**Kick-off: powered tow pin for AGVs**

Our AGV customers want vehicles that drive under a cart, couple to it and tow it away without staff. We need a lifting unit that raises a tow pin into the cart's catch and lowers it again. Volume is 500 a year.

**Fixed by vehicle and cart**
- Pin 30 mm in diameter, stroke 50 mm. Its tip stands 165 mm above the vehicle floor when lowered and 215 mm when raised.
- The deck's underside is 130 mm above the floor, with an 84 mm opening round the pin.
- Four M6 fixings in the floor on 188 x 76 mm; four M6 screws through the deck on 80 x 70 mm.
- 24 V DC, with 19 W budgeted for the drive.

**Targets**
- Tow a 1 t cart: 640 N sideways at the raised tip steadily and 2 kN as a shock, from any side. The floor fixings alone must bear the steady load; the deck may help with the shock.
- Lift the catch's 1 kg flap.
- Each stroke within 2 s.
- At most 350 mm long and 140 mm wide, without loose wires; at most 8.5 kg.
- 200 couplings a day, 250 days a year, for five years, in dusty indoor warehouses, without lubrication.
- A cart that is out of line must not harm the unit.
- The vehicle must know that the pin is really up before it pulls.
- If power fails, a raised pin stays up and a lowered one stays down.

**Cost:** 380 euros for parts and assembly.

**Who makes it:** we are a mid-sized automation builder with our own machining, welding, sheet-metal and printing shops. Regular suppliers cover castings, mouldings, extrusions, forgings, springs, heat treatment, coating and catalogue parts.

---

## What the tow does to a 30 mm pin

The pin does two unequal jobs. Moving it takes tens of newtons; towing puts 2 kN on a tip 85 mm above the deck's underside. The tow load must therefore run from pin to guide to frame and never touch the drive. The cart may also be out of line, so a blocked pin is normal duty, not a fault.

## Choices at the brief's limits

| Choice | Option | At the limits | Result |
|---|---|---|---|
| Lifting | Screw, driven both ways | A blocked pin stalls the motor unless a spring is added; the motor must also reverse | Loses |
| | Crank that drives both ways | 2 N m on a 27 mm throw, 15° from dead centre: 2 / (0.027 x sin 15°) = 286 N on a blocked pin, and rising | Loses |
| | Spring lifts, crank lowers | A pin blocked on its way up sees no more than the spring's 49 N | Taken |
| Guide | Ball bushings, size 30 | About 2.7 kN static each, against 5.9 kN | Loses |
| | Plain PTFE-lined bushes | 9.8 MPa, no grease | Taken |
| Motor | Across the vehicle | 106 + 119 = 225 mm wide, 140 allowed | Loses |
| | Lengthwise on an end wall | 304 mm long, 350 allowed | Taken |
| Frame | Casting | Pattern cost, and the same bores to machine | Loses on the cost aim |
| | Screwed plates | No tooling beyond drill jigs | Taken |

## One bore for both bushes

The bushes should stand far apart. The wiper limits the upper one and the raised slider the lower one, which leaves 46 mm between centres. The tip is 89 mm above the upper centre, so the shock gives:

- lower bush: 2,000 x 89 / 46 = 3.9 kN
- upper bush: 3.9 + 2 = 5.9 kN, or 5,900 / (30 x 20) = 9.8 MPa

Bushes in separate plates would bind the pin if the plates shifted. Both therefore sit in one turned flange, whose barrel passes through the top plate and a bridge lower down. The upper bush's centre lies in the top plate's mid-plane and the lower one's within the bridge, so each force meets a plate directly.

The spring needs a blind bore in the pin, and the raised pin is hollow where it bends most. At 30/17 mm the section modulus is about 2,370 mm³: 178 N m / 2,370 mm³ = 75 MPa, low for C45.

## Spring, crank and motor

Pin and slider weigh 1.1 kg, or 11 N. The spring has 0.3 N/mm and is 270 mm long when free. It gives 49 N at 106 mm (lowered) and 34 N at 156 mm (raised). At the top 34 - 11 leaves 23 N, and about 20 N after the wiper's drag. The flap needs 10 N.

The crank's 27 mm throw is half the stroke plus 2 mm, so at the top the roller stands 4 mm clear of the raised slider. At mid-stroke the roller pushes 50 mm off the pin's axis, and friction in the bushes takes about 17 % of the push (2 x 0.08 x 50 / 46). The need is (31 + 3) / 0.83 = 41 N, and 41 x 0.027 = 1.1 N m.

A catalogue 10 W brushed gearmotor, 100:1, gives 0.031 x 100 x 0.65 = 2 N m at 3,000 / 100 = 30 rpm. At a cautious 22 rpm a half turn takes 1.4 s. The motor runs one way only and stops at the dead centres, so two switches replace a reversing driver and an encoder, which serves the cost aim.

## Staying put without power

Spur gears can be driven backwards. On a flat rail the spring would push the crank away from bottom dead centre. The rail therefore has a hollow of 22 mm radius. With the roller's 8 mm radius its effective radius is 14 mm, less than the 27 mm throw, so leaving the bottom first presses the pin down against the spring. The dip is 0.8 mm, and the slider has 2 mm below it.

At the top the crank carries nothing and the spring holds the pin up. A freed pin snaps up with 41.5 N x 0.05 m - 11 N x 0.05 m = 1.5 J, which two polyurethane rings under the bridge take. The flange's barrel is a backup stop 3 mm higher.

## Floor and deck

With the steady 640 N across the vehicle, the box tips about its base's edge, 91 mm from the far floor screws: 640 x 215 / 91 / 2 = 760 N a screw. That bends the 3 mm foot with 760 x 12.5 = 9,500 N mm. If 25 mm of its width works, the stress is about 250 MPa, against 355. The shock is three times as much, so the deck screws must share it: 2,000 x 215 / 130 = 3.3 kN, or 830 N each.

Steel side plates would add 1.6 kg and break the mass limit. They and the bridge are aluminium.

## Materials and processes at 500 a year

| Piece | Material | Process, and what it asks |
|---|---|---|
| Base plate, end walls, top plate | S235 | Laser, then mill; walls and top plate are 8 mm, for M4 threads in their edges |
| Side plates | 6061-T6 | Laser and drill; flat, through holes only |
| Feet | S355 | Laser, bend, then drill, as the holes lie near the bend |
| Bridge | 6061-T6 | Laser, mill and bore |
| Guide flange | C45 | Turn pilots and bore in one chucking |
| Pin | C45 | Turn, induction harden, grind |
| Slider | C45 | Mill; harden and grind the rail |
| Crank | C45 | Mill, ream, broach |
| Guide rods | Hardened shaft steel | Cut and tap |
| Spring rod | 11SMnPb30 | Turn |
| Spring | Spring steel | Coil, with closed ends |
| Slider bushes | Phosphor bronze | Turn and ream |
| Sensor bracket | DC01 | Laser, bend, zinc plate |

Gearmotor, cam follower, guide bushes, wiper, buffers, sensors and screws are bought.

## Knowing where the pin is

Two flat inductive switches on the motor wall, one near each dead centre, see the roller's nut and tell the vehicle to stop the motor. They can't tell whether the pin followed, so a third sensor looks at a screw on the raised slider. The vehicle pulls only on that signal.

Clips lead the crank switches' wires up the motor wall and under the top plate, clear of the crank. All nine cores leave through a grommet in the far wall, with a tie as strain relief. The motor leads stay outside.

## Building it against a spring

1. Screw the rods to the base and put the spring on.
2. Press pin and slider down and hold them with an M5 service screw from below.
3. Fit buffers and bridge.
4. Build walls, top plate, gearmotor and sensors as a hood, and lower it on with the roller at the bottom.
5. Slide the flange over the pin into both seats, then screw it.
6. Fit the side plates, which clamp the bridge where the barrel has set it. Remove the service screw and fit the feet.

Bushes and wiper are replaced by lifting the flange out through the deck opening.

## Check against the brief

| Target | Verdict |
|---|---|
| Pin, stroke, tip heights, fixings, deck | Met: 30, 50, 165 and 215 mm; 188 x 76 and 80 x 70 mm; box 130 mm high, 74 mm flange in the 84 mm opening |
| 640 N on the feet alone | To be tested: about 250 of 355 MPa |
| 2 kN shock | To be tested with the deck screwed on; pin 75 MPa, bush 9.8 MPa |
| 1 kg flap | Met: about 20 N to spare at the top, 10 needed |
| 2 s a stroke | Met: 1.4 s |
| 24 V, 19 W | Missed by 0.2 W with the vehicle's driver set to 0.8 A, 24 x 0.8 = 19.2 W; its limit must come down to 0.79 A, which gives 19.0 W |
| 350 x 140 mm | Met: 304 x 118 mm over the screw heads |
| 8.5 kg | Met: first estimate 6.5 kg, sum of the pieces about 7.2 kg |
| 250,000 couplings in dust, no lubrication | To be tested; 190 h of motor running |
| Cart out of line | Met while the pin is blocked, as it waits on its spring; to be tested: a pin freed before the crank reaches the top strikes the roller, and what that blow does to a gearhead made for 2 N m must be worked out before release |
| Pin really up | Met: the third sensor has 2 mm range and stands 1 mm from the raised slider's screw |
| Power failure | Missed at the top: only the spring holds the pin, and a jolt can drop it, see below; to be tested at the bottom, where the crank must coast to within 15° of dead centre |
| 380 euros | Not costed; plates, a catalogue gearmotor and one-way running serve it, but parts and assembly must be added up before release |

Weak spots, all still open:

- The pin can't withdraw under tow. It manages perhaps 60 to 90 N of side load, so the vehicle must back off first. Our customers have yet to agree to that.
- Only the spring holds the raised pin: 23 N on 1.1 kg, about 2 g of jolt. With the 1 kg flap resting on it, 13 N on 2.1 kg leaves only 0.6 g. A harder jolt while the pull is slack could drop the pin and let a 1 t cart run loose, so before release the unit must get a latch that holds the raised slider until the crank lowers it. The model still lacks this latch. Two things have to be worked out: a pawl that catches the slider by itself, even when a blocked pin rises after the crank has parked, and its release by the crank. The release has only the first 22° past the top, as the roller has then come down 27 x (1 - cos 22°) = 2 mm and meets the flat of the rail.
- If power fails in mid-stroke, the pin may run up and leave the cart coupled. We must ask the customers whether their vehicles can cope.
- The parking angle depends on how far the shorted motor coasts. The first unit must show it; if the crank parks more than 15° from the bottom, the lower switch has to move.
- A wiper is the only seal; the box has no gaskets, and must get them if dust spoils the life test.

design.py (build123d, millimetres) builds the pieces and their assembly, and ends with product, the parts list, where each made piece names the folder of its shop programs. Its other words: bodies: what moves as one, the first standing still; joins: how the copies of a body hold; joints: a tree, each at 0 in the pose drawn; stops: copies that meet at the end of a range; couples: gears, screws, belts and cables; followers: pushed along until they touch; springs: their two ends; cables: drawn only; order: each copy with the way it comes from, and how far; show: about six seconds of the product at work; stands: false if it is held, hung or bolted down; mounted: what a wall, door or bench holds; part_of: the larger machine; in_place: wound, tied or threaded where it sits; carries: the load of its use; yearly: how many are made in a year; spec: the ratings, loads, sizes and flows of such a product; drives: what moves each axis; tools: tool points with their payload; unit: two parts of one bought reducer or screw. Part 1 of 2:

FILE: design.py
"""AGV lifting unit: a 30 mm tow pin that a spring raises 50 mm and a gearmotor's crank lowers."""

import math

from build123d import *


# Metric screws
PITCH = {3: 0.5, 4: 0.7, 5: 0.8, 6: 1}
CORE = {3: 2.5, 4: 3.3, 5: 4.2, 6: 5}
CLEAR = {3: 3.4, 4: 4.5, 5: 5.5, 6: 6.6}
CAP_HEAD = {3: (5.5, 2.5), 4: (7, 3), 5: (8.5, 4), 6: (10, 5)}  # ISO 4762: head, key
TAP_RUN = 2.5  # a blind hole is drilled this much deeper than it is tapped
FACE_TAP, FACE_TAP_RUN = 5, 1  # blind M3 holes in the plates' inner faces
DRILL_POINT = 118
EDGE = 0.4  # broken edges
LEAD_IN = 0.5

# Box
BOX_L, BOX_W, BOX_H = 160, 106, 130
PLATE_T, BASE_T = 8, 5
INNER_L, INNER_W = BOX_L - 2 * PLATE_T, BOX_W - 2 * PLATE_T
WALL_H = BOX_H - BASE_T
WALL_X = (BOX_L - PLATE_T) / 2
TOP_SCREW_Z = BOX_H - PLATE_T / 2
SIDE_SCREW_Z = 68
END_SCREW_YS = (-32, 0, 32)
FRAME_TAP = 10
DECK_HOLES = [(x, y) for x in (-40, 40) for y in (-35, 35)]  # M6, for the vehicle's deck
DOWEL_D, DOWEL_L, DOWEL_YS = 4, 10, (-22, 22)
DOWEL_PRESS, DOWEL_SLIP, DOWEL_DEPTH = 3.97, 4.1, 8  # pressed into base and top plate, a slip fit in the walls
TOP_DOWEL_YS, TOP_DOWEL_OUT, TOP_DOWEL_DEPTH = (-39, 39), 4, 5
RECESS_W, RECESS_DEPTH = 9, 2.5  # for the screw heads under the base

FOOT_T, FOOT_R, FOOT_REACH, FOOT_H = 3, 3, 25, 16
FOOT_HOLES = [(14, y) for y in (-38, 38)]
FOOT_SCREW_YS, FOOT_SCREW_Z = (-12, 12), 10.5

# Pin
STROKE = 50
PIN_D, PIN_TOP, PIN_CHAMFER = 30, 165, 1.5  # lowered
PIN_PLAY = 0.05  # in the bushes as fitted
PIN_BORE = 17
PIN_SCREW_PCD, PIN_TAP = 23.5, 7

# Guide flange: one bore holds both bushes, so no shift of the plates can bind the pin
FLANGE_D, FLANGE_T, FLANGE_CHAMFER, FLANGE_UNDERCUT, FLANGE_PCD = 74, 13, 0.8, 1.5, 60
FLANGE_CBORE_D, FLANGE_CBORE_DEPTH = 11, 6.5
WIPER_D, WIPER_SUNK = 36, 3
WIPER_H, WIPER_CASE_T, WIPER_PRESS, WIPER_GRIP = 4, 0.5, 0.15, 0.3  # a steel case is 0.08 to 0.2 over its seat (ISO 6194)
SPIGOT_D, SPIGOT_L, BARREL_D, BARREL_TAPER, PILOT_PLAY = 46, 10, 44, 2, 0.05  # pilots in the top plate and in the bridge
BUSH_D, BUSH_L, BUSH_PRESS = 34, 20, 0.04  # ISO 3547 wrapped bushes, whose bore is 30 once they are pressed into 34 H7
BUSH_TOP = FLANGE_T - WIPER_SUNK - WIPER_H

# Bridge, which the six side screws hold
BRIDGE_Z, BRIDGE_SCREW_XS = 79, (-27.5, 0, 27.5)
BRIDGE_L, BRIDGE_T, BRIDGE_TAP = 68, 12, 14
BRIDGE_UNDER = BRIDGE_Z - BRIDGE_T / 2

# Buffers under the bridge end the stroke. A pin that snaps up all the way brings 1.5 J, which squeezes them 1.6 with 2 kN
BUFFER_D, BUFFER_T, BUFFER_GRIP = 20, 6, 0.2
BUFFER_Z = BRIDGE_UNDER - BUFFER_T
BACKSTOP, OVERRUN = 3, 4
BARREL_L = BOX_H - BUFFER_Z - BACKSTOP

# Rods
ROD_D, RODS = 8, [(-16, -30), (-16, 30)]
ROD_PLAY, BASE_POCKET, BRIDGE_POCKET, ROD_TAP = 0.1, 1.5, 4.5, 11
SLIDER_PLAY = 0.6  # the rods only keep the slider from turning; the pin's bushes guide it
ROD_Z = BASE_T - BASE_POCKET
ROD_L = BRIDGE_UNDER + BRIDGE_POCKET - ROD_Z
SPRING_ROD_D, SPRING_ROD_L, SPRING_ROD_NOSE = 12, 104, 2
CSK_D = 9  # ISO 10642 M4

# Spring, 0.3 N/mm: 49 N lowered, 34 N raised, which is three times the weight of pin and slider
SPRING_WIRE, SPRING_D, SPRING_COILS, SPRING_FREE, SPRING_FITTED = 1.4, 16, 42, 270, 106

# Gearmotor: 60 mm frame, four M4 on a 70 circle, 24 mm boss, keyed 8 mm shaft that stands 32 from the mounting face
MOTOR_Z, GEAR_SQUARE, GEAR_CORNER, GEAR_L, GEAR_PCD = 75, 60, 4, 41, 70
MOTOR_FLANGE_T, MOTOR_COLLAR, MOTOR_D, TUBE_L, CAP_L = 5.5, 2, 60, 53.5, 14
CAP_BOSS_D, CAP_BOSS_L, NOTCH_W, NOTCH_L = 34, 3, 9, 5
OUTLET_ANGLE, OUTLET_AT, OUTLET_D = 35, 5, 8
TUBE_AT = GEAR_L + MOTOR_FLANGE_T + MOTOR_COLLAR
CAP_AT = TUBE_AT + TUBE_L
SHAFT_OFFSET, SHAFT_D, SHAFT_L, BOSS_D, BOSS_L = 10, 8, 32, 24, 3
KEY_W, KEY_L, KEY_SUNK, KEY_AT = 2, 16, 1.2, 9.5  # DIN 6885
SHAFT_Z = MOTOR_Z - SHAFT_OFFSET

# Inside the gearmotor
STAGES = [(0.5, 10, 40, 27, 31), (0.5, 12, 40, 21, 26), (0.6, 12, 36, 14, 20), (0.8, 12, 30, 6, 13)]  # module, teeth, teeth, from, to
GEAR_ROOM_D, GEAR_FLOOR, LID_AT, LID_T, GEAR_PIN_D, GEAR_PIN_SUNK = 54, 5, 32, 6, 3, 4
FIRST_GEAR_ANGLE, THIRD_GEAR_ANGLE = 155, 40
TUBE_BORE, MAGNET_BORE, MAGNET_ARC, MAGNET_AT, MAGNET_L = 55, 41, 120, 58, 30
STACK_D, STACK_AT, STACK_L, SLOTS, SLOT_D, SLOT_R = 40, 58, 30, 12, 5.5, 15
COMMUTATOR_D, CAP_ROOM_D, CAP_ROOM_L, TIE_BOLT_R = 16, 44, 9, 25
BRUSH_AT, BRUSH_W, HOLDER_W, HOLDER_R = CAP_AT + 4.5, 5, 7, (10, 21)
BEARING_608, BEARING_626, BEARING_698, BEARING_685 = (8, 22, 7), (6, 19, 6), (8, 19, 6), (5, 11, 5)
RUN = 0.04  # running play

# Crank and KR16 cam follower
THROW = (STROKE + OVERRUN) / 2
HUB_D, HUB_L, ARM_END_D, ARM_T, KEYWAY_TO = 22, 19, 14, 8.5, 5
ROLLER_D, ROLLER_W, ROLLER_GAP, STUD_D, STUD_L, STUD_THREAD = 16, 11, 0.6, 6, 16, 8
CRANK_X = -BOX_L / 2 + SHAFT_L
ROLLER_X = CRANK_X + ROLLER_GAP + ROLLER_W / 2

# Slider
SLIDER_T, SLIDER_W, SLIDER_CORNER = 10, 80, 4
SLIDER_Z = BUFFER_Z - STROKE - SLIDER_T
SLIDER_BACK, SLIDER_KNEE, SLIDER_TAIL, TAIL_W = CRANK_X + 1, -6, 32, 20
RAIL_W, RAIL_ROOT = 10, 1
DETENT_R, DETENT_DEPTH = 22, 2  # a hollow in the rail: within 15 degrees of the bottom the spring pulls the crank into it, and holds it with 0.24 N m
RAIL_H = SHAFT_Z - THROW - ROLLER_D / 2 + DETENT_DEPTH - SLIDER_Z
HEAD_RECESS_D, HEAD_RECESS_DEPTH = 31, 3.2
HOLD_DOWN = (-22, 0)  # a service screw M5 through the base holds the slider down against the spring while the unit is built or opened
SEAT_DEPTH, TARGET_TAP, TARGET_HEAD = 3, 9.5, 3.5
SLIDER_BUSH_D, SLIDER_BUSH_PRESS = 12, 0.04
PIN_Z = SLIDER_Z + SLIDER_T - SEAT_DEPTH
PIN_L = PIN_TOP - PIN_Z
PIN_BORE_DEPTH = BASE_T + SPRING_FITTED - PIN_Z

# Crank sensors: flat, on the motor wall, where the roller's stud and nut pass at the dead centres
FLAT_L, FLAT_W, FLAT_T, FLAT_NOSE = 28, 12, 7, 6
FLAT_SCREW_AT, FLAT_CBORE_D, FLAT_CBORE_DEPTH = 11, 6, 3.2
PEG_AT, PEG_D, PEG_L, PEG_HOLE_DEPTH = 18, 2.4, 1.5, 2.5
FLAT_EARLY = 3  # they sit this far ahead of the dead centre and switch some 5 before their middle; the shorted motor coasts the rest
CRANK_SENSORS = [(-FLAT_EARLY, SHAFT_Z - THROW), (FLAT_EARLY, SHAFT_Z + THROW)]

# Pin sensor, M8 x 1, and its bracket
SENSOR_D, SENSOR_L, SENSOR_GAP, SENSOR_NUT = 8, 22, 1, 4
SENSOR_X = SLIDER_TAIL + TARGET_HEAD + SENSOR_GAP
SENSOR_Z = SLIDER_Z + SLIDER_T / 2 + STROKE
BRACKET_T, BRACKET_R, BRACKET_DEPTH, BRACKET_SPAN = 2, 2, 24, (SENSOR_Z - 15, SENSOR_Z + 15)
BRACKET_FRONT, BRACKET_WEB, BRACKET_END = -12, 14, 36
BRACKET_SLOT_W, BRACKET_SLOT_TRAVEL = 8.4, 3
BRACKET_SCREWS = [(27, SENSOR_Z - 8), (27, SENSOR_Z + 8)]
BRACKET_X = INNER_L / 2 - BRACKET_DEPTH
GROMMET_AT, GROMMET_D, GROMMET_BORE, GROMMET_LIP = (-13, 105), 10, 6.6, 1.5

# Wires
WIRE_D, WIRE_PITCH, WIRE_BEND = 1.5, 1.7, 5
LEAD_D, LEAD_BEND, SLEEVE_D = 2.2, 7, 5.5
TIE_W, TIE_T, TIE_HEAD = 4, 1, 5
RELIEF_W = 2.5
PLUG_L, PLUG_W, PLUG_T = 14, 10, 10
CLIP_BORE, CLIP_T, CLIP_W, CLIP_REACH = 5.5, 1, 8, 8  # P-clips keep the crank sensors' wires off crank, slider and deck screws
HARNESS_Y, TOP_CLIP_XS, WALL_CLIP_Z, HARNESS_JOG = -40, (-51, -10), 78, (0, 63)
CLIP_AXIS = CLIP_BORE / 2 + CLIP_T

UP = (Align.CENTER, Align.CENTER, Align.MIN)
DOWN = (Align.CENTER, Align.CENTER, Align.MAX)


def polar(radius, angle):
    return radius * math.cos(math.radians(angle)), radius * math.sin(math.radians(angle))


def corners(circle):
    """Four places on a bolt circle, at 45 degrees to the axes."""
    return [polar(circle / 2, 45 + 90 * k) for k in range(4)]


def point_length(d):
    return d / 2 / math.tan(math.radians(DRILL_POINT / 2))


# Hole patterns, each in its plate's own coordinates
BASE_SCREWS = [(x, y) for x in (-WALL_X, WALL_X) for y in END_SCREW_YS]
BASE_DOWELS = [(x, y) for x in (-WALL_X, WALL_X) for y in DOWEL_YS]
WALL_TOP_HOLES = [(x, TOP_SCREW_Z - BASE_T) for x in END_SCREW_YS]
WALL_TOP_DOWELS = [(x, TOP_SCREW_Z - BASE_T) for x in TOP_DOWEL_YS]
WALL_SENSOR_TAPS = [(FLAT_SCREW_AT - y, z - BASE_T) for y, z in CRANK_SENSORS]
WALL_SENSOR_PEGS = [(PEG_AT - y, z - BASE_T) for y, z in CRANK_SENSORS]
WALL_CLIP_TAP = (-HARNESS_Y - CLIP_REACH, WALL_CLIP_Z - BASE_T)
TOP_CLIP_TAPS = [(x, HARNESS_Y + CLIP_REACH) for x in TOP_CLIP_XS]
WALL_FOOT_HOLES = [(x, FOOT_SCREW_Z - BASE_T) for x in FOOT_SCREW_YS]
WALL_MOTOR_HOLES = [(x, MOTOR_Z - BASE_T + y) for x, y in corners(GEAR_PCD)]
WALL_BOSS_HOLE = (0, SHAFT_Z - BASE_T)
WALL_BRACKET_HOLES = [(y, z - BASE_T) for y, z in BRACKET_SCREWS]
WALL_GROMMET_HOLE = (GROMMET_AT[0], GROMMET_AT[1] - BASE_T)
SIDE_M4_HOLES = [(-WALL_X, SIDE_SCREW_Z - BASE_T), (0, TOP_SCREW_Z - BASE_T), (WALL_X, SIDE_SCREW_Z - BASE_T)]
SIDE_M6_HOLES = [(x, BRIDGE_Z - BASE_T) for x in BRIDGE_SCREW_XS]
SLIDER_OUTLINE = [(SLIDER_BACK, -SLIDER_W / 2), (SLIDER_KNEE, -SLIDER_W / 2), (SLIDER_TAIL, -TAIL_W / 2),
                  (SLIDER_TAIL, TAIL_W / 2), (SLIDER_KNEE, SLIDER_W / 2), (SLIDER_BACK, SLIDER_W / 2)]

# Holes in edges: the mouth, and the way that it faces
WALL_EDGE_TAPS = [((x, 0, PLATE_T / 2), (0, -1, 0)) for x in END_SCREW_YS] + [
    ((s * INNER_W / 2, SIDE_SCREW_Z - BASE_T, PLATE_T / 2), (s, 0, 0)) for s in (-1, 1)]
WALL_EDGE_DOWELS = [((x, 0, PLATE_T / 2), (0, -1, 0)) for x in DOWEL_YS]
TOP_EDGE_TAPS = [((s * INNER_L / 2, y, PLATE_T / 2), (s, 0, 0)) for s in (-1, 1) for y in END_SCREW_YS] + [
    ((0, s * INNER_W / 2, PLATE_T / 2), (0, s, 0)) for s in (-1, 1)]
TOP_EDGE_DOWELS = [((s * INNER_L / 2, y, PLATE_T / 2), (s, 0, 0)) for s in (-1, 1) for y in TOP_DOWEL_YS]
BRIDGE_EDGE_TAPS = [((x, s * INNER_W / 2, BRIDGE_T / 2), (0, s, 0)) for s in (-1, 1) for x in BRIDGE_SCREW_XS]
SLIDER_EDGE_TAPS = [((SLIDER_TAIL, 0, SLIDER_T / 2), (1, 0, 0))]
CRANK_SET_SCREW = ((HUB_D / 2, 0, KEY_AT), (1, 0, 0))


def gear_axes():
    """Rotor, three clusters and output shaft, seen on the gearhead's face."""
    reach = [module * (small + large) / 2 for module, small, large, _, _ in STAGES]
    output = Vector(0, -SHAFT_OFFSET)
    first = Vector(polar(reach[0], FIRST_GEAR_ANGLE))
    third = output + Vector(polar(reach[3], THIRD_GEAR_ANGLE))
    span = third - first
    swing = math.acos((span.length**2 + reach[1] ** 2 - reach[2] ** 2) / (2 * span.length * reach[1]))
    second = first + span.normalized().rotate(Axis.Z, math.degrees(swing)) * reach[1]
    return [Vector(0, 0), first, second, third, output]


GEAR_AXES = gear_axes()
OUTLET = Location(Plane((*polar(MOTOR_D / 2, 90 + OUTLET_ANGLE), CAP_AT + OUTLET_AT), x_dir=(0, 0, 1), z_dir=(*polar(1, 90 + OUTLET_ANGLE), 0)))


# Features that several pieces share


def facing(at, way):
    """A place whose z axis points along way."""
    return Location(Plane(at, z_dir=way))


def turned(profile):
    """A round body from its half section, as (diameter, z)."""
    with BuildPart() as body:
        with BuildSketch(Plane.XZ):
            Polygon(*[(d / 2, z) for d, z in profile], align=None)
        revolve(axis=Axis.Z)
    return body.part


def blind_hole(d, depth):
    return turned([(0, 0), (d, 0), (d, -depth), (0, -depth - point_length(d))])


def tapped_hole(size, depth, run=TAP_RUN):
    core, drilled = CORE[size], depth + run
    return turned([(0, 0), (size, 0), (size, -depth), (core, -depth), (core, -drilled), (0, -drilled - point_length(core))])


def cut_at(mouths, hole):
    with Locations(*[facing(*mouth) for mouth in mouths]):
        add(hole, mode=Mode.SUBTRACT)


def underneath(places):
    """Mouths in the face z = 0."""
    return [((x, y, 0), (0, 0, -1)) for x, y in places]


def drill_through(places, d):
    with Locations(*places):
        Hole(d / 2)


def rims(part, d):
    """The round edges of that diameter."""
    return part.edges().filter_by(GeomType.CIRCLE).filter_by(lambda edge: abs(edge.radius - d / 2) < 1e-3)


def face_edges(part):
    """The edges of a plate's two faces."""
    levels = part.edges().group_by(Axis.Z)
    return levels[0] + levels[-1]


# The frame


def make_base_plate():
    with BuildPart() as base:
        Box(BOX_L, BOX_W, BASE_T, align=UP)
        drill_through(BASE_SCREWS + RODS + [(0, 0)], CLEAR[4])
        drill_through(BASE_DOWELS, DOWEL_PRESS)
        drill_through([HOLD_DOWN], CLEAR[5])
        with BuildSketch():
            for x, y in BASE_SCREWS:
                SlotCenterPoint((math.copysign(BOX_L / 2, x), y), (x, y), RECESS_W)
        extrude(amount=RECESS_DEPTH, mode=Mode.SUBTRACT)
        with BuildSketch(Plane.XY.offset(BASE_T)):
            Circle((SPRING_ROD_D + ROD_PLAY) / 2)
            with Locations(*RODS):
                Circle((ROD_D + ROD_PLAY) / 2)
        extrude(amount=-BASE_POCKET, mode=Mode.SUBTRACT)
        chamfer([wire.edge() for wire in base.faces().sort_by(Axis.Z)[-1].inner_wires()], EDGE)
        with Locations(*RODS, (0, 0)):
            Cone(CSK_D / 2, 0, CSK_D / 2, align=UP, mode=Mode.SUBTRACT)
    return base.part


def end_wall():
    """What both end walls share. x across, y up, z from the inner face outward."""
    with BuildPart() as wall:
        Box(INNER_W, WALL_H, PLATE_T, align=(Align.CENTER, Align.MIN, Align.MIN))
        chamfer(face_edges(wall), EDGE)
        drill_through(WALL_TOP_HOLES, CLEAR[4])
        drill_through(WALL_FOOT_HOLES, 5)
        cut_at(WALL_EDGE_TAPS, tapped_hole(4, FRAME_TAP))
        cut_at(WALL_EDGE_DOWELS, blind_hole(DOWEL_SLIP, DOWEL_DEPTH))
        cut_at(underneath(WALL_TOP_DOWELS), blind_hole(DOWEL_SLIP, TOP_DOWEL_DEPTH))
        chamfer(rims(wall, DOWEL_SLIP).group_by(Axis.Y)[0] + rims(wall, DOWEL_SLIP).group_by(Axis.Z)[0], EDGE)
    return wall.part


def make_motor_wall():
    with BuildPart() as wall:
        add(end_wall())
        drill_through(WALL_MOTOR_HOLES, 4)
        drill_through([WALL_BOSS_HOLE], BOSS_D)
        chamfer(rims(wall, BOSS_D), EDGE)
        cut_at(underneath([*WALL_SENSOR_TAPS, WALL_CLIP_TAP]), tapped_hole(3, FACE_TAP, FACE_TAP_RUN))
        cut_at(underneath(WALL_SENSOR_PEGS), blind_hole(CORE[3], PEG_HOLE_DEPTH))
    return wall.part


def make_far_wall():
    with BuildPart() as wall:
        add(end_wall())
        drill_through(WALL_BRACKET_HOLES, 4)
        drill_through([WALL_GROMMET_HOLE], GROMMET_D)
        chamfer(rims(wall, GROMMET_D), EDGE)
    return wall.part


def make_top_plate():
    with BuildPart() as top:
        Box(INNER_L, INNER_W, PLATE_T, align=UP)
        Hole(SPIGOT_D / 2)
        chamfer(face_edges(top), EDGE)
        drill_through(corners(FLANGE_PCD) + DECK_HOLES, 6)
        cut_at(TOP_EDGE_TAPS, tapped_hole(4, FRAME_TAP))
        cut_at(TOP_EDGE_DOWELS, blind_hole(DOWEL_PRESS, DOWEL_DEPTH))
        ends = rims(top, DOWEL_PRESS).group_by(Axis.X)
        chamfer(ends[0] + ends[-1], EDGE)
        cut_at(underneath(TOP_CLIP_TAPS), tapped_hole(3, FACE_TAP, FACE_TAP_RUN))
    return top.part


def make_side_plate():
    with BuildPart() as side:
        Box(BOX_L, WALL_H, PLATE_T, align=(Align.CENTER, Align.MIN, Align.MIN))
        fillet(side.edges(), EDGE)
        drill_through(SIDE_M4_HOLES, CLEAR[4])
        drill_through(SIDE_M6_HOLES, CLEAR[6])
    return side.part


def make_foot():
    with BuildPart() as foot:
        with BuildSketch(Plane.XZ) as angle:
            Polygon((0, 0), (FOOT_REACH, 0), (FOOT_REACH, FOOT_T), (FOOT_T, FOOT_T), (FOOT_T, FOOT_H), (0, FOOT_H), align=None)
            fillet(angle.vertices().sort_by_distance((FOOT_T, FOOT_T))[0], FOOT_R)
            fillet(angle.vertices().sort_by_distance((0, 0))[0], FOOT_R + FOOT_T)
        extrude(amount=INNER_W / 2, both=True)
        drill_through(FOOT_HOLES, CLEAR[6])
        drill_through([facing((0, y, FOOT_SCREW_Z), (1, 0, 0)) for y in FOOT_SCREW_YS], CLEAR[5])
    return foot.part


def make_bridge():
    """Steadies the lower end of the flange's barrel and the guide rods' upper ends, and backs the buffers."""
    with BuildPart() as bridge:
        Box(BRIDGE_L, INNER_W, BRIDGE_T, align=UP)
        Hole(BARREL_D / 2)
        chamfer(face_edges(bridge), EDGE)
        drill_through(RODS, CLEAR[4])
        with Locations(*RODS):
            Cylinder((ROD_D + ROD_PLAY) / 2, BRIDGE_POCKET, align=UP, mode=Mode.SUBTRACT)
        chamfer(rims(bridge, ROD_D + ROD_PLAY).group_by(Axis.Z)[0], EDGE)
        cut_at(BRIDGE_EDGE_TAPS, tapped_hole(6, BRIDGE_TAP))
    return bridge.part


def make_sensor_bracket():
    """x across the box, y up, z toward the far wall."""
    low, high = BRACKET_SPAN
    outside, under = BRACKET_WEB + BRACKET_T, BRACKET_DEPTH - BRACKET_T
    with BuildPart() as bracket:
        with BuildSketch(Plane.XZ.offset(-high)) as section:
            Polygon((BRACKET_FRONT, 0), (outside, 0), (outside, under), (BRACKET_END, under), (BRACKET_END, BRACKET_DEPTH),
                    (BRACKET_WEB, BRACKET_DEPTH), (BRACKET_WEB, BRACKET_T), (BRACKET_FRONT, BRACKET_T), align=None)
            for inner, outer in (((BRACKET_WEB, BRACKET_T), (outside, 0)), ((outside, under), (BRACKET_WEB, BRACKET_DEPTH))):
                fillet(section.vertices().sort_by_distance(inner)[0], BRACKET_R)
                fillet(section.vertices().sort_by_distance(outer)[0], BRACKET_R + BRACKET_T)
        extrude(amount=high - low)
        with BuildSketch():
            with Locations((0, SENSOR_Z)):
                SlotCenterToCenter(BRACKET_SLOT_TRAVEL, BRACKET_SLOT_W, rotation=90)
        extrude(amount=BRACKET_T, mode=Mode.SUBTRACT)
        drill_through(BRACKET_SCREWS, CLEAR[4])
    return bracket.part


# The pin and its guides


def make_guide_flange():
    """z = 0 is the face that lies on the top plate."""
    spigot, barrel = SPIGOT_D - PILOT_PLAY, BARREL_D - PILOT_PLAY
    with BuildPart() as flange:
        Cylinder(FLANGE_D / 2, FLANGE_T, align=UP)
        chamfer(flange.edges().sort_by(Axis.Z)[-1], FLANGE_CHAMFER)
        chamfer(flange.edges().sort_by(Axis.Z)[0], FLANGE_UNDERCUT)
        add(turned([(0, 0), (spigot, 0), (spigot, -SPIGOT_L), (barrel, -SPIGOT_L - BARREL_TAPER), (barrel, -BARREL_L), (0, -BARREL_L)]))
        with Locations((0, 0, FLANGE_T)):
            CounterBoreHole(BUSH_D / 2, WIPER_D / 2, FLANGE_T - BUSH_TOP)
        chamfer(rims(flange, WIPER_D).sort_by(Axis.Z)[-1:] + rims(flange, BUSH_D).sort_by(Axis.Z)[-1:], EDGE)
        chamfer(flange.edges().group_by(Axis.Z)[0], LEAD_IN)
        with Locations(*[(x, y, FLANGE_T) for x, y in corners(FLANGE_PCD)]):
            CounterBoreHole(CLEAR[6] / 2, FLANGE_CBORE_D / 2, FLANGE_CBORE_DEPTH)
    return flange.part


def make_guide_bush():
    """Steel-backed and lined with PTFE, so it needs no grease. Drawn as fitted."""
    with BuildPart() as bush:
        Cylinder((BUSH_D + BUSH_PRESS) / 2, BUSH_L, align=UP)
        Hole(PIN_D / 2)
        chamfer(face_edges(bush), LEAD_IN)
    return bush.part


def make_wiper_case():
    outside, inside, under = WIPER_D + WIPER_PRESS, WIPER_D - 2 * WIPER_CASE_T, WIPER_H - WIPER_CASE_T
    return turned([(inside, 0), (outside - EDGE, 0), (outside, EDGE), (outside, WIPER_H), (PIN_D + 2, WIPER_H), (PIN_D + 2, under), (inside, under)])


def make_wiper_lip():
    """Bonded into its case; the edge points up and presses on the pin."""
    inside, under = WIPER_D - 2 * WIPER_CASE_T, WIPER_H - WIPER_CASE_T
    edge = PIN_D - PIN_PLAY - WIPER_GRIP
    return turned([(PIN_D + 2, 0), (inside, 0), (inside, under), (PIN_D + 2, under), (PIN_D + 2, under - 1), (edge + 1, WIPER_H), (edge, WIPER_H), (edge, under)])


def make_buffer():
    with BuildPart() as buffer:
        Cylinder(BUFFER_D / 2, BUFFER_T, align=UP)
        Hole((ROD_D - BUFFER_GRIP) / 2)
    return buffer.part


def make_pin():
    with BuildPart() as pin:
        Cylinder((PIN_D - PIN_PLAY) / 2, PIN_L, align=UP)
        chamfer(pin.edges().sort_by(Axis.Z)[-1], PIN_CHAMFER)
        Cylinder(PIN_BORE / 2, PIN_BORE_DEPTH, align=UP, mode=Mode.SUBTRACT)
        chamfer(pin.edges().group_by(Axis.Z)[0], LEAD_IN)
        cut_at(underneath(corners(PIN_SCREW_PCD)), tapped_hole(3, PIN_TAP))
    return pin.part


def make_slider():
    """The pin's foot plate, with the hardened rail that the roller runs on."""
    rail_x = SLIDER_BACK + RAIL_W
    with BuildPart() as slider:
        with BuildSketch() as plan:
            Polygon(*SLIDER_OUTLINE, align=None)
            fillet(plan.vertices(), SLIDER_CORNER)
        extrude(amount=RAIL_H)
        with BuildSketch(Plane.XZ) as step:
            with Locations((rail_x, SLIDER_T)):
                Rectangle(BOX_L, RAIL_H, align=(Align.MIN, Align.MIN))
            fillet(step.vertices().sort_by_distance((rail_x, SLIDER_T))[0], RAIL_ROOT)
        extrude(amount=SLIDER_W, both=True, mode=Mode.SUBTRACT)
        with BuildSketch(Plane.YZ):
            with Locations((0, RAIL_H - DETENT_DEPTH + DETENT_R)):
                Circle(DETENT_R)
        extrude(amount=SLIDER_BACK, mode=Mode.SUBTRACT)
        with Locations((0, 0, SLIDER_T)):
            CounterBoreHole(PIN_BORE / 2, PIN_D / 2, SEAT_DEPTH)
        Cylinder(HEAD_RECESS_D / 2, HEAD_RECESS_DEPTH, align=UP, mode=Mode.SUBTRACT)
        drill_through([HOLD_DOWN], 5)
        drill_through(RODS, SLIDER_BUSH_D)
        chamfer(rims(slider, PIN_D).sort_by(Axis.Z)[-1:] + rims(slider, SLIDER_BUSH_D).group_by(Axis.Z)[-1], EDGE)
        drill_through(corners(PIN_SCREW_PCD), CLEAR[3])
        cut_at(SLIDER_EDGE_TAPS, tapped_hole(5, TARGET_TAP))
    return slider.part


def make_slider_bush():
    with BuildPart() as bush:
        Cylinder((SLIDER_BUSH_D + SLIDER_BUSH_PRESS) / 2, SLIDER_T, align=UP)
        Hole((ROD_D + SLIDER_PLAY) / 2)
        chamfer(face_edges(bush), EDGE)
    return bush.part


def make_guide_rod():
    with BuildPart() as rod:
        Cylinder(ROD_D / 2, ROD_L, align=UP)
        chamfer(face_edges(rod), LEAD_IN)
        cut_at([((0, 0, 0), (0, 0, -1)), ((0, 0, ROD_L), (0, 0, 1))], tapped_hole(4, ROD_TAP))
    return rod.part


def make_spring_rod():
    with BuildPart() as rod:
        Cylinder(SPRING_ROD_D / 2, SPRING_ROD_L, align=UP)
        chamfer(rod.edges().sort_by(Axis.Z)[-1], SPRING_ROD_NOSE)
        chamfer(rod.edges().sort_by(Axis.Z)[0], LEAD_IN)
        cut_at([((0, 0, 0), (0, 0, -1))], tapped_hole(4, ROD_TAP))
    return rod.part


def make_spring():
    with BuildPart() as spring:
        Cylinder(SPRING_D / 2, SPRING_FITTED, align=UP)
        Hole(SPRING_D / 2 - SPRING_WIRE)
    return spring.part


def make_crank():
    """z = 0 is the roller's side; the arm points to -x, the keyway to +x."""
    with BuildPart() as crank:
        with BuildSketch():
            SlotCenterPoint((-THROW / 2, 0), (0, 0), ARM_END_D)
        extrude(amount=ARM_T)
        Cylinder(HUB_D / 2, HUB_L, align=UP)
        fillet(crank.edges().filter_by(Axis.Z).filter_by(lambda edge: -HUB_D / 2 < edge.center().X < 0), ARM_END_D / 2)
        Hole(SHAFT_D / 2)
        drill_through([(-THROW, 0)], STUD_D)
        chamfer(rims(crank, SHAFT_D).sort_by(Axis.Z)[-1:] + rims(crank, STUD_D).sort_by(Axis.Z)[:1], EDGE)
        Box(KEYWAY_TO, KEY_W, HUB_L, align=(Align.MIN, Align.CENTER, Align.MIN), mode=Mode.SUBTRACT)
        with Locations(facing(*CRANK_SET_SCREW)):
            Cylinder(2, HUB_D / 2, align=DOWN, mode=Mode.SUBTRACT)
    return crank.part


# The bought gearmotor. z = 0 is its mounting face, +z runs to the rear cap. Its gears are drawn at their pitch circles


def square_flange(start, length):
    with BuildPart() as flange:
        with BuildSketch(Plane.XY.offset(start)):
            RectangleRounded(GEAR_SQUARE, GEAR_SQUARE, GEAR_CORNER)
            with Locations(*corners(GEAR_PCD)):
                Circle(CLEAR[4] / 2, mode=Mode.SUBTRACT)
        extrude(amount=length)
    return flange.part


def disc(d, start, end, at=(0, 0), mode=Mode.ADD):
    with Locations(Vector(at) + (0, 0, start)):
        Cylinder(d / 2, end - start, align=UP, mode=mode)


def pinion_d(stage):
    return STAGES[stage][0] * STAGES[stage][1] - 2 * RUN


def wheel_d(stage):
    return STAGES[stage][0] * STAGES[stage][2] - 2 * RUN


def make_gearhead_case():
    output = GEAR_AXES[-1]
    with BuildPart() as case:
        add(square_flange(0, GEAR_L))
        disc(BOSS_D - RUN, -BOSS_L, 0, output)
        chamfer(case.edges().sort_by(Axis.Z)[0], LEAD_IN)
        disc(GEAR_ROOM_D - 2, GEAR_FLOOR, LID_AT, mode=Mode.SUBTRACT)
        disc(GEAR_ROOM_D, LID_AT, GEAR_L, mode=Mode.SUBTRACT)
        disc(BEARING_698[1], GEAR_FLOOR - BEARING_698[2], GEAR_FLOOR, output, Mode.SUBTRACT)
        drill_through([output], SHAFT_D + 1)
        for axis in GEAR_AXES[1:-1]:
            disc(GEAR_PIN_D, GEAR_FLOOR - GEAR_PIN_SUNK, GEAR_FLOOR, axis, Mode.SUBTRACT)
    return case.part


def make_gearhead_lid():
    with BuildPart() as lid:
        disc(GEAR_ROOM_D, LID_AT, LID_AT + LID_T)
        Hole(pinion_d(0) / 2 + 1)
        disc(BEARING_685[1], LID_AT, LID_AT + BEARING_685[2], GEAR_AXES[-1], Mode.SUBTRACT)
        for axis in GEAR_AXES[1:-1]:
            disc(GEAR_PIN_D, LID_AT, LID_AT + GEAR_PIN_SUNK, axis, Mode.SUBTRACT)
    return lid.part


def make_gear_pin():
    with BuildPart() as pin:
        disc(GEAR_PIN_D, GEAR_FLOOR - GEAR_PIN_SUNK, LID_AT + GEAR_PIN_SUNK)
    return pin.part


def make_gear_cluster(stage):
    """The wheel of one stage and the pinion of the next."""
    start, end = STAGES[stage][3:]
    with BuildPart() as cluster:
        disc(GEAR_PIN_D + 1.5, GEAR_FLOOR + 0.1, LID_AT - 0.1)
        disc(wheel_d(stage), start, end)
        disc(pinion_d(stage + 1), STAGES[stage + 1][3], start)
        Hole((GEAR_PIN_D + RUN) / 2)
    return cluster.part


def make_output_shaft():
    with BuildPart() as shaft:
        disc(SHAFT_D - RUN / 2, -SHAFT_L, LID_AT - 0.1)
        chamfer(shaft.edges().sort_by(Axis.Z)[0], LEAD_IN)
        disc(SHAFT_D + 3, GEAR_FLOOR + 0.1, STAGES[-1][3])
        disc(wheel_d(3), *STAGES[-1][3:])
        disc(BEARING_685[0] - RUN / 2, LID_AT - 0.1, LID_AT + BEARING_685[2] - 0.5)
        with BuildSketch(Plane.XZ.offset(KEY_SUNK - SHAFT_D / 2)):
            with Locations((0, KEY_AT - SHAFT_L)):
                SlotOverall(KEY_L, KEY_W, rotation=90)
        extrude(amount=-KEY_W, mode=Mode.SUBTRACT)
    return shaft.part


def make_bearing(bore, outside, width):
    with BuildPart() as bearing:
        Cylinder(outside / 2, width, align=UP)
        Hole((bore + RUN / 2) / 2)
        for z in (0, width):
            with BuildSketch(Plane.XY.offset(z)):
                Circle((3 * outside + bore) / 8)
                Circle((outside + 3 * bore) / 8, mode=Mode.SUBTRACT)
            extrude(amount=0.3, both=True, mode=Mode.SUBTRACT)
    return bearing.part


def make_motor_flange():
    with BuildPart() as flange:
        add(square_flange(GEAR_L, MOTOR_FLANGE_T))
        chamfer(flange.faces().sort_by(Axis.Z)[-1].outer_wire().edges(), LEAD_IN)
        disc(GEAR_ROOM_D, LID_AT + LID_T, GEAR_L)
        disc(MOTOR_D, TUBE_AT - MOTOR_COLLAR - 1, TUBE_AT)
        disc(BEARING_608[1], TUBE_AT - BEARING_608[2], TUBE_AT, mode=Mode.SUBTRACT)
        Hole(BEARING_608[0] / 2 + 1)
        for side in (-1, 1):
            disc(4, TUBE_AT - 7, TUBE_AT, (0, side * TIE_BOLT_R), Mode.SUBTRACT)
    return flange.part


def make_motor_tube():
    with BuildPart() as tube:
        disc(MOTOR_D, TUBE_AT, CAP_AT)
        disc(TUBE_BORE, TUBE_AT, CAP_AT, mode=Mode.SUBTRACT)
    return tube.part


def make_magnet():
    with BuildPart() as magnet:
        with BuildSketch(Plane.XZ):
            with Locations((MAGNET_BORE / 2, MAGNET_AT)):
                Rectangle((TUBE_BORE - MAGNET_BORE) / 2, MAGNET_L, align=(Align.MIN, Align.MIN))
        revolve(axis=Axis.Z, revolution_arc=MAGNET_ARC)
    return magnet.part


def make_motor_cap():
    back, floor = CAP_AT + CAP_L, CAP_AT + CAP_ROOM_L
    with BuildPart() as cap:
        disc(MOTOR_D, CAP_AT, back)
        fillet(cap.edges().sort_by(Axis.Z)[-1], 1)
        disc(CAP_BOSS_D, back, back + CAP_BOSS_L)
        fillet(cap.edges().sort_by(Axis.Z)[-1], 1)
        disc(CAP_ROOM_D, CAP_AT, floor, mode=Mode.SUBTRACT)
        disc(BEARING_626[1], floor, floor + BEARING_626[2], mode=Mode.SUBTRACT)
        with BuildSketch(Plane.XY.offset(back)):
            for side in (-1, 1):
                SlotCenterPoint((0, side * MOTOR_D / 2), (0, side * TIE_BOLT_R), NOTCH_W)
        extrude(amount=-NOTCH_L, mode=Mode.SUBTRACT)
        drill_through([(0, -TIE_BOLT_R, back), (0, TIE_BOLT_R, back)], CLEAR[4])
        with Locations(OUTLET):
            Hole(OUTLET_D / 2, (MOTOR_D - CAP_ROOM_D) / 2 + 1)
    return cap.part


def make_tie_bolt():
    head = CAP_AT + CAP_L - NOTCH_L
    with BuildPart() as bolt:
        disc(7, head, head + 3)
        fillet(bolt.edges().sort_by(Axis.Z)[-1], 1.5)
        with Locations((0, 0, head + 3)):
            Box(4, 1, 3, mode=Mode.SUBTRACT)
            Box(1, 4, 3, mode=Mode.SUBTRACT)
        disc(4, TUBE_AT - 6, head)
    return bolt.part


def make_armature():
    """Shaft with its pinion, and the slotted stack."""
    floor = CAP_AT + CAP_ROOM_L
    with BuildPart() as armature:
        disc(pinion_d(0), STAGES[0][3], GEAR_L)
        disc(BEARING_608[0] - RUN / 2, GEAR_L, TUBE_AT + 0.1)
        disc(BEARING_608[0] + 1, TUBE_AT + 0.1, floor - 0.1)
        disc(BEARING_626[0] - RUN / 2, floor - 0.1, floor + BEARING_626[2] - 0.5)
        with BuildSketch(Plane.XY.offset(STACK_AT)):
            Circle(STACK_D / 2)
            with PolarLocations(SLOT_R, SLOTS):
                Circle(SLOT_D / 2, mode=Mode.SUBTRACT)
                Rectangle(STACK_D / 2, 1.5, align=(Align.MIN, Align.CENTER), mode=Mode.SUBTRACT)
        extrude(amount=STACK_L)
    return armature.part


def make_winding():
    """Coils in the slots, their end turns and the commutator."""
    turns_d, stack_end = 2 * SLOT_R + SLOT_D + 1, STACK_AT + STACK_L
    with BuildPart() as winding:
        disc(turns_d, STACK_AT - 7, STACK_AT)
        disc(turns_d, stack_end, stack_end + 7)
        fillet(face_edges(winding), 4)
        with BuildSketch(Plane.XY.offset(STACK_AT)):
            with PolarLocations(SLOT_R, SLOTS):
                Circle(SLOT_D / 2 - 0.2)
        extrude(amount=STACK_L)
        disc(COMMUTATOR_D, stack_end + 7, CAP_AT + CAP_ROOM_L - 1)
        drill_through([(0, 0, stack_end)], BEARING_608[0] + 1)
    return winding.part


def make_brush_card():
    """Carries both brush holders, and insulates them from the cap."""
    with BuildPart() as card:
        disc(CAP_ROOM_D, BRUSH_AT + HOLDER_W / 2, CAP_AT + CAP_ROOM_L)
        drill_through([(0, 0, BRUSH_AT)], 2 * HOLDER_R[0])
    return card.part


def make_brush_holder():
    inner, outer = HOLDER_R
    with BuildPart() as holder:
        with Locations(((inner + outer) / 2, 0, BRUSH_AT)):
            Box(outer - inner, HOLDER_W, HOLDER_W)
        with Locations((inner, 0, BRUSH_AT)):
            Box(2 * (outer - inner - 1), BRUSH_W, BRUSH_W, mode=Mode.SUBTRACT)
    return holder.part


def make_brush():
    with BuildPart() as brush:
        with Locations((0, 0, BRUSH_AT)):
            Box(HOLDER_R[1] - 1, BRUSH_W, BRUSH_W, align=(Align.MIN, Align.CENTER, Align.CENTER))
        drill_through([(0, 0, BRUSH_AT)], COMMUTATOR_D + RUN)
    return brush.part


def make_motor_grommet():
    return turned([(4.6, -7), (OUTLET_D, -7), (OUTLET_D, 0), (12, 0), (12, 1), (10, 2), (4.6, 2)])


# Other bought parts


def hex_socket(key, top, depth):
    with BuildPart() as socket:
        with BuildSketch(Plane.XY.offset(top)):
            RegularPolygon(key / 2, 6, major_radius=False)
        extrude(amount=-depth)
    return socket.part


def shank(size, length):
    return turned([(0, 0), (size, 0), (size, 0.1 * size - length), (0.8 * size, -length), (0, -length)])


def make_cap_screw(size, length):
    head, key = CAP_HEAD[size]
    with BuildPart() as screw:
        Cylinder(head / 2, size, align=UP)
        chamfer(screw.edges().sort_by(Axis.Z)[-1], size / 12)
        add(hex_socket(key, size, 0.55 * size), mode=Mode.SUBTRACT)
        add(shank(size, length))
    return screw.part


def make_gearmotor_screw():
    """M4 x 55 with a captive spring washer, which z = 0 lies under."""
    with BuildPart() as screw:
        with Locations((0, 0, 1)):
            add(make_cap_screw(4, 55))
        Cylinder(3.8, 1, align=UP)
    return screw.part


def make_button_screw():
    with BuildPart() as screw:
        add(turned([(0, 0), (7.6, 0), (7.6, 0.4), (6.6, 1.2), (5.2, 1.8), (3.4, 2.2), (0, 2.2)]))
        add(hex_socket(2.5, 2.2, 1.4), mode=Mode.SUBTRACT)
        add(shank(4, 10))
    return screw.part


def make_countersunk_screw():
    with BuildPart() as screw:
        add(shank(4, 12))
        Cone(2, 4.48, 2.48, align=DOWN)
        add(hex_socket(2.5, 0, 1.8), mode=Mode.SUBTRACT)
    return screw.part


def make_set_screw():
    with BuildPart() as screw:
        add(shank(4, 6))
        add(hex_socket(2, 0, 2.3), mode=Mode.SUBTRACT)
    return screw.part


def hexagon(flats, height):
    with BuildPart() as head:
        with BuildSketch():
            RegularPolygon(flats / 2, 6, major_radius=False)
        extrude(amount=height)
        add(turned([(0, 0), (flats, 0), (1.2 * flats, 0.06 * flats), (1.2 * flats, height - 0.06 * flats), (flats, height), (0, height)]), mode=Mode.INTERSECT)
    return head.part


def make_nut(size, flats, height):
    with BuildPart() as nut:
        add(hexagon(flats, height))
        Hole(size / 2)
    return nut.part


def make_lock_nut():
    """ISO 7040 M6, with its nylon insert."""
    with BuildPart() as nut:
        add(hexagon(10, 5.2))
        add(turned([(0, 5.2), (9.4, 5.2), (9.4, 6.3), (8, 7), (0, 7)]))
        Hole(STUD_D / 2)
    return nut.part


def make_target_screw():
    with BuildPart() as screw:
        add(hexagon(8, TARGET_HEAD))
        add(shank(5, 8))
    return screw.part


def make_dowel():
    with BuildPart() as dowel:
        Cylinder(DOWEL_D / 2, DOWEL_L, align=UP)
        chamfer(face_edges(dowel), EDGE)
    return dowel.part


def make_key():
    with BuildPart() as key:
        with BuildSketch():
            SlotOverall(KEY_L, KEY_W)
        extrude(amount=KEY_W)
    return key.part


def make_roller_stud():
    """z = 0 bears on the crank, the shank points to -z."""
    race_end = ROLLER_GAP + ROLLER_W + 0.1
    with BuildPart() as stud:
        add(shank(STUD_D, STUD_L))
        disc(12, 0, ROLLER_GAP - 0.1)
        disc(10, 0, race_end)
        disc(12, race_end, race_end + 0.5)
        add(hex_socket(4, race_end + 0.5, 3), mode=Mode.SUBTRACT)
    return stud.part


def make_roller():
    with BuildPart() as roller:
        disc(ROLLER_D, ROLLER_GAP, ROLLER_GAP + ROLLER_W)
        chamfer(face_edges(roller), EDGE)
        Hole((10 + RUN) / 2)
    return roller.part


def make_sensor():
    """z = 0 is the sensing face."""
    return turned([(0, 0), (6.6, 0), (6.6, 0.5), (SENSOR_D, 1), (SENSOR_D, SENSOR_L - 3), (7, SENSOR_L - 3), (7, SENSOR_L), (0, SENSOR_L)])


def make_crank_sensor():
    """z = 0 lies on the wall. It senses along the z axis, and its wires leave toward +x."""
    with BuildPart() as sensor:
        with Locations((-FLAT_NOSE, 0)):
            Box(FLAT_L, FLAT_W, FLAT_T, align=(Align.MIN, Align.CENTER, Align.MIN))
        chamfer(sensor.edges().group_by(Axis.Z)[-1], EDGE)
        with Locations((FLAT_SCREW_AT, 0, FLAT_T)):
            CounterBoreHole(CLEAR[3] / 2, FLAT_CBORE_D / 2, FLAT_CBORE_DEPTH)
        disc(PEG_D, -PEG_L, 0, (PEG_AT, 0))
    return sensor.part


def make_wire_clip():
    """z = 0 lies on the plate, with the screw on the z axis. The wires run along y."""
    with BuildPart() as clip:
        with BuildSketch(Plane.XZ):
            with Locations((-CLIP_W / 2, 0)):
                Rectangle(CLIP_REACH + CLIP_W / 2, 2 * CLIP_T, align=(Align.MIN, Align.MIN))
            with Locations((CLIP_REACH, CLIP_AXIS)):
                Circle(CLIP_AXIS)
                Circle(CLIP_BORE / 2, mode=Mode.SUBTRACT)
        extrude(amount=CLIP_W / 2, both=True)
        Hole(CLEAR[3] / 2)
    return clip.part


def make_wall_grommet():
    rim = GROMMET_D + 3
    return turned([(GROMMET_BORE, -GROMMET_LIP), (GROMMET_D, -GROMMET_LIP), (rim, 0), (GROMMET_D, 0), (GROMMET_D, PLATE_T),
                   (rim, PLATE_T), (rim, PLATE_T + GROMMET_LIP), (GROMMET_BORE, PLATE_T + GROMMET_LIP)])


def make_cable_tie(rows, width):
    """Round rows of three wires, which run along z."""
    across, along = 3 * WIRE_PITCH + 0.4, rows * WIRE_PITCH + 0.4
    with BuildPart() as tie:
        with BuildSketch():
            RectangleRounded(across + 2 * TIE_T, along + 2 * TIE_T, 1 + TIE_T)
            with Locations((across / 2 + TIE_HEAD / 2, along / 4)):
                RectangleRounded(TIE_HEAD - 1, TIE_HEAD, 1)
            RectangleRounded(across, along, 1, mode=Mode.SUBTRACT)
        extrude(amount=width / 2, both=True)
    return tie.part


def make_sensor_plug():
    """The wires enter at z = 0."""
    with BuildPart() as plug:
        Box(PLUG_W, PLUG_T, PLUG_L, align=UP)
        with Locations((0, PLUG_T / 2, PLUG_L / 2)):
            Box(3, 2, PLUG_L / 2, align=UP)
        with BuildSketch(Plane.XY.offset(PLUG_L)):
            with GridLocations(3, 3, 3, 3):
                Rectangle(1.5, 1.5)
        extrude(amount=-PLUG_L / 2, mode=Mode.SUBTRACT)
    return plug.part


def make_terminal():
    """The lead enters at z = 0."""
    with BuildPart() as terminal:
        disc(2.8, 0, 5)
        with Locations((0, 0, 5)):
            Box(2.8, 0.8, 6, align=UP)
    return terminal.part


# Where things stand
MOTOR_WALL = Plane((-INNER_L / 2, 0, BASE_T), x_dir=(0, -1, 0), z_dir=(-1, 0, 0)).location
FAR_WALL = Plane((INNER_L / 2, 0, BASE_T), x_dir=(0, 1, 0), z_dir=(1, 0, 0)).location
SIDES = [Plane((0, s * INNER_W / 2, BASE_T), x_dir=(-s, 0, 0), z_dir=(0, s, 0)).location for s in (-1, 1)]
FEET = [Rot(0, 0, turn) * Pos(BOX_L / 2, 0, 0) for turn in (180, 0)]
GEARMOTOR = MOTOR_WALL * Pos(0, MOTOR_Z - BASE_T, PLATE_T)
OUTPUT = GEARMOTOR * Pos(GEAR_AXES[-1])
CRANK = Plane((CRANK_X, 0, SHAFT_Z), x_dir=(0, 0, 1), z_dir=(-1, 0, 0)).location
ROLLER = facing((CRANK_X, 0, SHAFT_Z - THROW), (1, 0, 0))
BRACKET = Plane((BRACKET_X, 0, 0), x_dir=(0, 1, 0), z_dir=(1, 0, 0)).location

KEY_TOP = SHAFT_D / 2 - KEY_SUNK + KEY_W
TOP = Pos(0, 0, BOX_H - PLATE_T)
FLIP = Rot(180, 0, 0)
FLAT_SENSORS = [MOTOR_WALL * Pos(-y, z - BASE_T) * FLIP for y, z in CRANK_SENSORS]
CLIPS = [MOTOR_WALL * Pos(*WALL_CLIP_TAP) * FLIP, *[TOP * Pos(x, y) * FLIP * Rot(0, 0, 90) for x, y in TOP_CLIP_TAPS]]


# Wires


def routed(way, radius):
    """Points and directions of a wire that runs straight from corner to corner, and round each one."""
    way = [Vector(p) for p in way]
    runs = [(b - a).normalized() for a, b in zip(way, way[1:])]
    points = [(way[0], runs[0])]
    for corner, before, after in zip(way[1:], runs, runs[1:]):
        back = radius * math.tan(math.radians(before.get_angle(after)) / 2)
        points += [(corner - before * back, before), (corner + after * back, after)] if back > 0.5 else [(corner, after)]
    return [["frame", list(p), list(run)] for p, run in points + [(way[-1], runs[-1])]]


def beside(way, offset):
    """The way, as (x, y, z, spread), moved square to itself in its upright plane."""
    runs = [Vector(b[0] - a[0], 0, b[2] - a[2]).normalized() for a, b in zip(way, way[1:])]
    normals = [Vector(-run.Z, 0, run.X) for run in [runs[0], *runs, runs[-1]]]
    return [Vector(p[:3]) + (a + b) * (offset * p[3] / (1 + a.dot(b))) for p, a, b in zip(way, normals, normals[1:])]


# The sensors' hank outside the far wall, as (x, z, spread)
HANK_TOP = (92, GROMMET_AT[1], 1)
HANK_LOOP = [(112, 68, 1), (132, 28, 1), (128, 6, 1.6), (110, 24, 2.2), (100, 45, 1)]
HANK_RETURN = [(85, 76, 1), (84, 90, 1), (96, 97.5, 1)]
HANK_Y = GROMMET_AT[0] + 1.5 * WIRE_PITCH


def on_hank(start, end, share):
    """A place on a straight run of the hank, z along the wires."""
    a, b = Vector(start[0], HANK_Y, start[1]), Vector(end[0], HANK_Y, end[1])
    return Plane(a + (b - a) * share, x_dir=Vector(0, 1, 0).cross(b - a), z_dir=b - a).location


TIES = [on_hank(HANK_TOP, HANK_LOOP[0], 0.55) * Rot(0, 0, 180), on_hank(*HANK_LOOP[:2], 0.6), on_hank(HANK_LOOP[-1], HANK_RETURN[0], 0.12)]
RELIEF = Plane((INNER_L / 2 - GROMMET_LIP - RELIEF_W / 2, *GROMMET_AT), x_dir=(0, 0, 1), z_dir=(1, 0, 0)).location  # takes a pull on the wires to the wall
PLUG = on_hank(HANK_LOOP[-1], HANK_RETURN[0], 0.55) * Pos(0, 4.5 * WIRE_PITCH, 0)


def sensor_wire(sensor, core):
    """From a sensor through the grommet, twice round the hank, to the plug. 0 and 1 are the crank's, which come up the motor wall and along the top plate."""
    first = GROMMET_AT[0] + (sensor - 1) * WIRE_PITCH
    second = first + 3 * WIRE_PITCH
    past_tie, end = (TIES[-1] * Pos(0, 0, TIE_W)).position, PLUG.position
    if sensor < len(CRANK_SENSORS):
        tail = (FLAT_SENSORS[sensor] * Pos(FLAT_L - FLAT_NOSE, 0, CLIP_AXIS)).position
        lane, high = HARNESS_Y + (sensor - 0.5) * WIRE_PITCH, BOX_H - PLATE_T - CLIP_AXIS
        leave, arrive = (x - sensor * WIRE_PITCH / 2 for x in HARNESS_JOG)
        way = [(tail.X, lane, tail.Z, 1), (tail.X, lane, high, 1), (leave, lane, high, 1), (arrive, first, GROMMET_AT[1], 1)]
    else:
        rear = SENSOR_X + SENSOR_L
        way = [(rear, 0, SENSOR_Z, 1), (rear + 9, 0, SENSOR_Z, 1), (rear + 2, first, GROMMET_AT[1], 1)]
    way += [(x, first, z, spread) for x, z, spread in [HANK_TOP, *HANK_LOOP, HANK_RETURN[0]]]
    way += [(x, second, z, spread) for x, z, spread in [*HANK_RETURN[1:], *HANK_LOOP]]
    way += [(past_tie.X, second, past_tie.Z, 1), (end.X, second + 3 * WIRE_PITCH, end.Z, 1)]
    points = beside(way, (core - 1) * WIRE_PITCH)
    if sensor < len(CRANK_SENSORS):
        points.insert(0, Vector(points[0].X, tail.Y, tail.Z))
    return routed(points, WIRE_BEND)


# The motor leads' hank beside the motor, in a plane of its own
LEAD_PLANE = Plane((-160, 44, 94), x_dir=(4, 1.6, -1.4), z_dir=(1.4, 0, 4))
LEAD_WAIST, LEAD_END, OUTLET_RISE = 5, 15, 10
LEAD_LOOP = [(-9, -LEAD_WAIST), (6, -LEAD_WAIST), (32, -12), (32, 13), (6, LEAD_WAIST), (-7, LEAD_WAIST), (-27, 20), (-29, -0.5), (-9, 0)]
TERMINALS = [LEAD_PLANE.location * facing((LEAD_END, 0, side * 2), (1, 0, 0)) for side in (-1, 1)]


def on_outlet(along, side=0):
    return (GEARMOTOR * OUTLET * Pos(side * LEAD_D / 2, 0, along)).position


def lead_loop(side=0):
    return [on_outlet(OUTLET_RISE + side * LEAD_D / 2, side), *[LEAD_PLANE.from_local_coords((u, v, side * LEAD_D / 2)) for u, v in LEAD_LOOP]]


def motor_lead(side):
    """From a brush holder through the grommet and the sleeve to its terminal. The red lead, side 1, crosses over the commutator."""
    bend = on_outlet(-15 if side > 0 else -10, side)
    holder = Vector(bend.X, -side * (HOLDER_R[0] + 1.5), MOTOR_Z + HOLDER_W / 2)
    inside = [holder, Vector(holder.X, holder.Y, bend.Z), bend] if side > 0 else [holder, bend]
    return routed([*inside, *lead_loop(side), TERMINALS[side > 0].position], LEAD_BEND)


def lead_sleeve():
    """Thin sleeving over both leads, which folds with them."""
    way = lead_loop()
    way[0] += (way[1] - way[0]).normalized() * OUTLET_RISE
    return routed(way, LEAD_BEND)


def make_twist_tie():
    """Round the hank's three strands, which run along x."""
    with BuildPart() as tie:
        with BuildSketch(Plane.YZ):
            SlotCenterToCenter(2 * LEAD_WAIST, SLEEVE_D + 1.7)
            SlotCenterToCenter(2 * LEAD_WAIST, SLEEVE_D + 0.1, mode=Mode.SUBTRACT)
        extrude(amount=1.2, both=True)
    return tie.part


if __name__ == "__main__":
    m4x16 = make_cap_screw(4, 16)
    assembly = Compound(children=[
        Pos(0, 0, 0) * make_base_plate(),  # Base plate-1
        MOTOR_WALL * make_motor_wall(),  # Motor wall-1
        FAR_WALL * make_far_wall(),  # Far wall-1
        TOP * make_top_plate(),  # Top plate-1
        *[side * make_side_plate() for side in SIDES],  # Side plate
        *[foot * make_foot() for foot in FEET],  # Foot
        Pos(0, 0, BRIDGE_UNDER) * make_bridge(),  # Bridge-1
        *[Pos(x, y, BUFFER_Z) * make_buffer() for x, y in RODS],  # Buffer
        Pos(0, 0, BOX_H) * make_guide_flange(),  # Guide flange-1
        *[Pos(0, 0, BOX_H + z) * make_guide_bush() for z in (BUSH_TOP - BUSH_L, -BARREL_L)],  # Guide bush
        Pos(0, 0, BOX_H + BUSH_TOP) * make_wiper_case(),  # Wiper case-1
        Pos(0, 0, BOX_H + BUSH_TOP) * make_wiper_lip(),  # Wiper lip-1
        *[Pos(x, y, ROD_Z) * make_guide_rod() for x, y in RODS],  # Guide rod
        Pos(0, 0, ROD_Z) * make_spring_rod(),  # Spring rod-1
        Pos(0, 0, BASE_T) * make_spring(),  # Spring-1
        Pos(0, 0, PIN_Z) * make_pin(),  # Pin-1
        Pos(0, 0, SLIDER_Z) * make_slider(),  # Slider-1
        *[Pos(x, y, SLIDER_Z) * make_slider_bush() for x, y in RODS],  # Slider bush
        Pos(0, 0, SLIDER_Z) * facing(*SLIDER_EDGE_TAPS[0]) * make_target_screw(),  # Target screw-1
        CRANK * make_crank(),  # Crank-1
        Pos(CRANK_X - KEY_AT, 0, SHAFT_Z + KEY_TOP - KEY_W) * make_key(),  # Key-1
        Pos(CRANK_X - KEY_AT, 0, SHAFT_Z + KEY_TOP + 6) * make_set_screw(),  # Set screw-1
        ROLLER * make_roller_stud(),  # Roller stud-1
        ROLLER * make_roller(),  # Roller-1
        CRANK * Pos(-THROW, 0, ARM_T) * make_lock_nut(),  # Roller nut-1
        GEARMOTOR * make_gearhead_case(),  # Gearhead case-1
        GEARMOTOR * make_gearhead_lid(),  # Gearhead lid-1
        *[GEARMOTOR * Pos(axis) * make_gear_pin() for axis in GEAR_AXES[1:-1]],  # Gear pin
        GEARMOTOR * Pos(GEAR_AXES[1]) * make_gear_cluster(0),  # First gear-1
        GEARMOTOR * Pos(GEAR_AXES[2]) * make_gear_cluster(1),  # Second gear-1
        GEARMOTOR * Pos(GEAR_AXES[3]) * make_gear_cluster(2),  # Third gear-1
        OUTPUT * make_output_shaft(),  # Output shaft-1
        OUTPUT * Pos(0, 0, GEAR_FLOOR - BEARING_698[2]) * make_bearing(*BEARING_698),  # Output front bearing-1
        OUTPUT * Pos(0, 0, LID_AT) * make_bearing(*BEARING_685),  # Output rear bearing-1
        GEARMOTOR * make_motor_flange(),  # Motor flange-1
        GEARMOTOR * make_motor_tube(),  # Motor tube-1
        GEARMOTOR * make_motor_cap(),  # Motor cap-1
        *[GEARMOTOR * Rot(0, 0, turn - MAGNET_ARC / 2) * make_magnet() for turn in (0, 180)],  # Magnet
        *[GEARMOTOR * Pos(0, side * TIE_BOLT_R) * make_tie_bolt() for side in (-1, 1)],  # Tie bolt
        GEARMOTOR * make_armature(),  # Armature-1
        GEARMOTOR * make_winding(),  # Winding-1
        GEARMOTOR * Pos(0, 0, TUBE_AT - BEARING_608[2]) * make_bearing(*BEARING_608),  # Rotor front bearing-1
        GEARMOTOR * Pos(0, 0, CAP_AT + CAP_ROOM_L) * make_bearing(*BEARING_626),  # Rotor rear bearing-1
        GEARMOTOR * make_brush_card(),  # Brush card-1
        *[GEARMOTOR * Rot(0, 0, turn) * make_brush_holder() for turn in (0, 180)],  # Brush holder
        *[GEARMOTOR * Rot(0, 0, turn) * make_brush() for turn in (0, 180)],  # Brush
        GEARMOTOR * OUTLET * make_motor_grommet(),  # Motor grommet-1
        BRACKET * make_sensor_bracket(),  # Sensor bracket-1
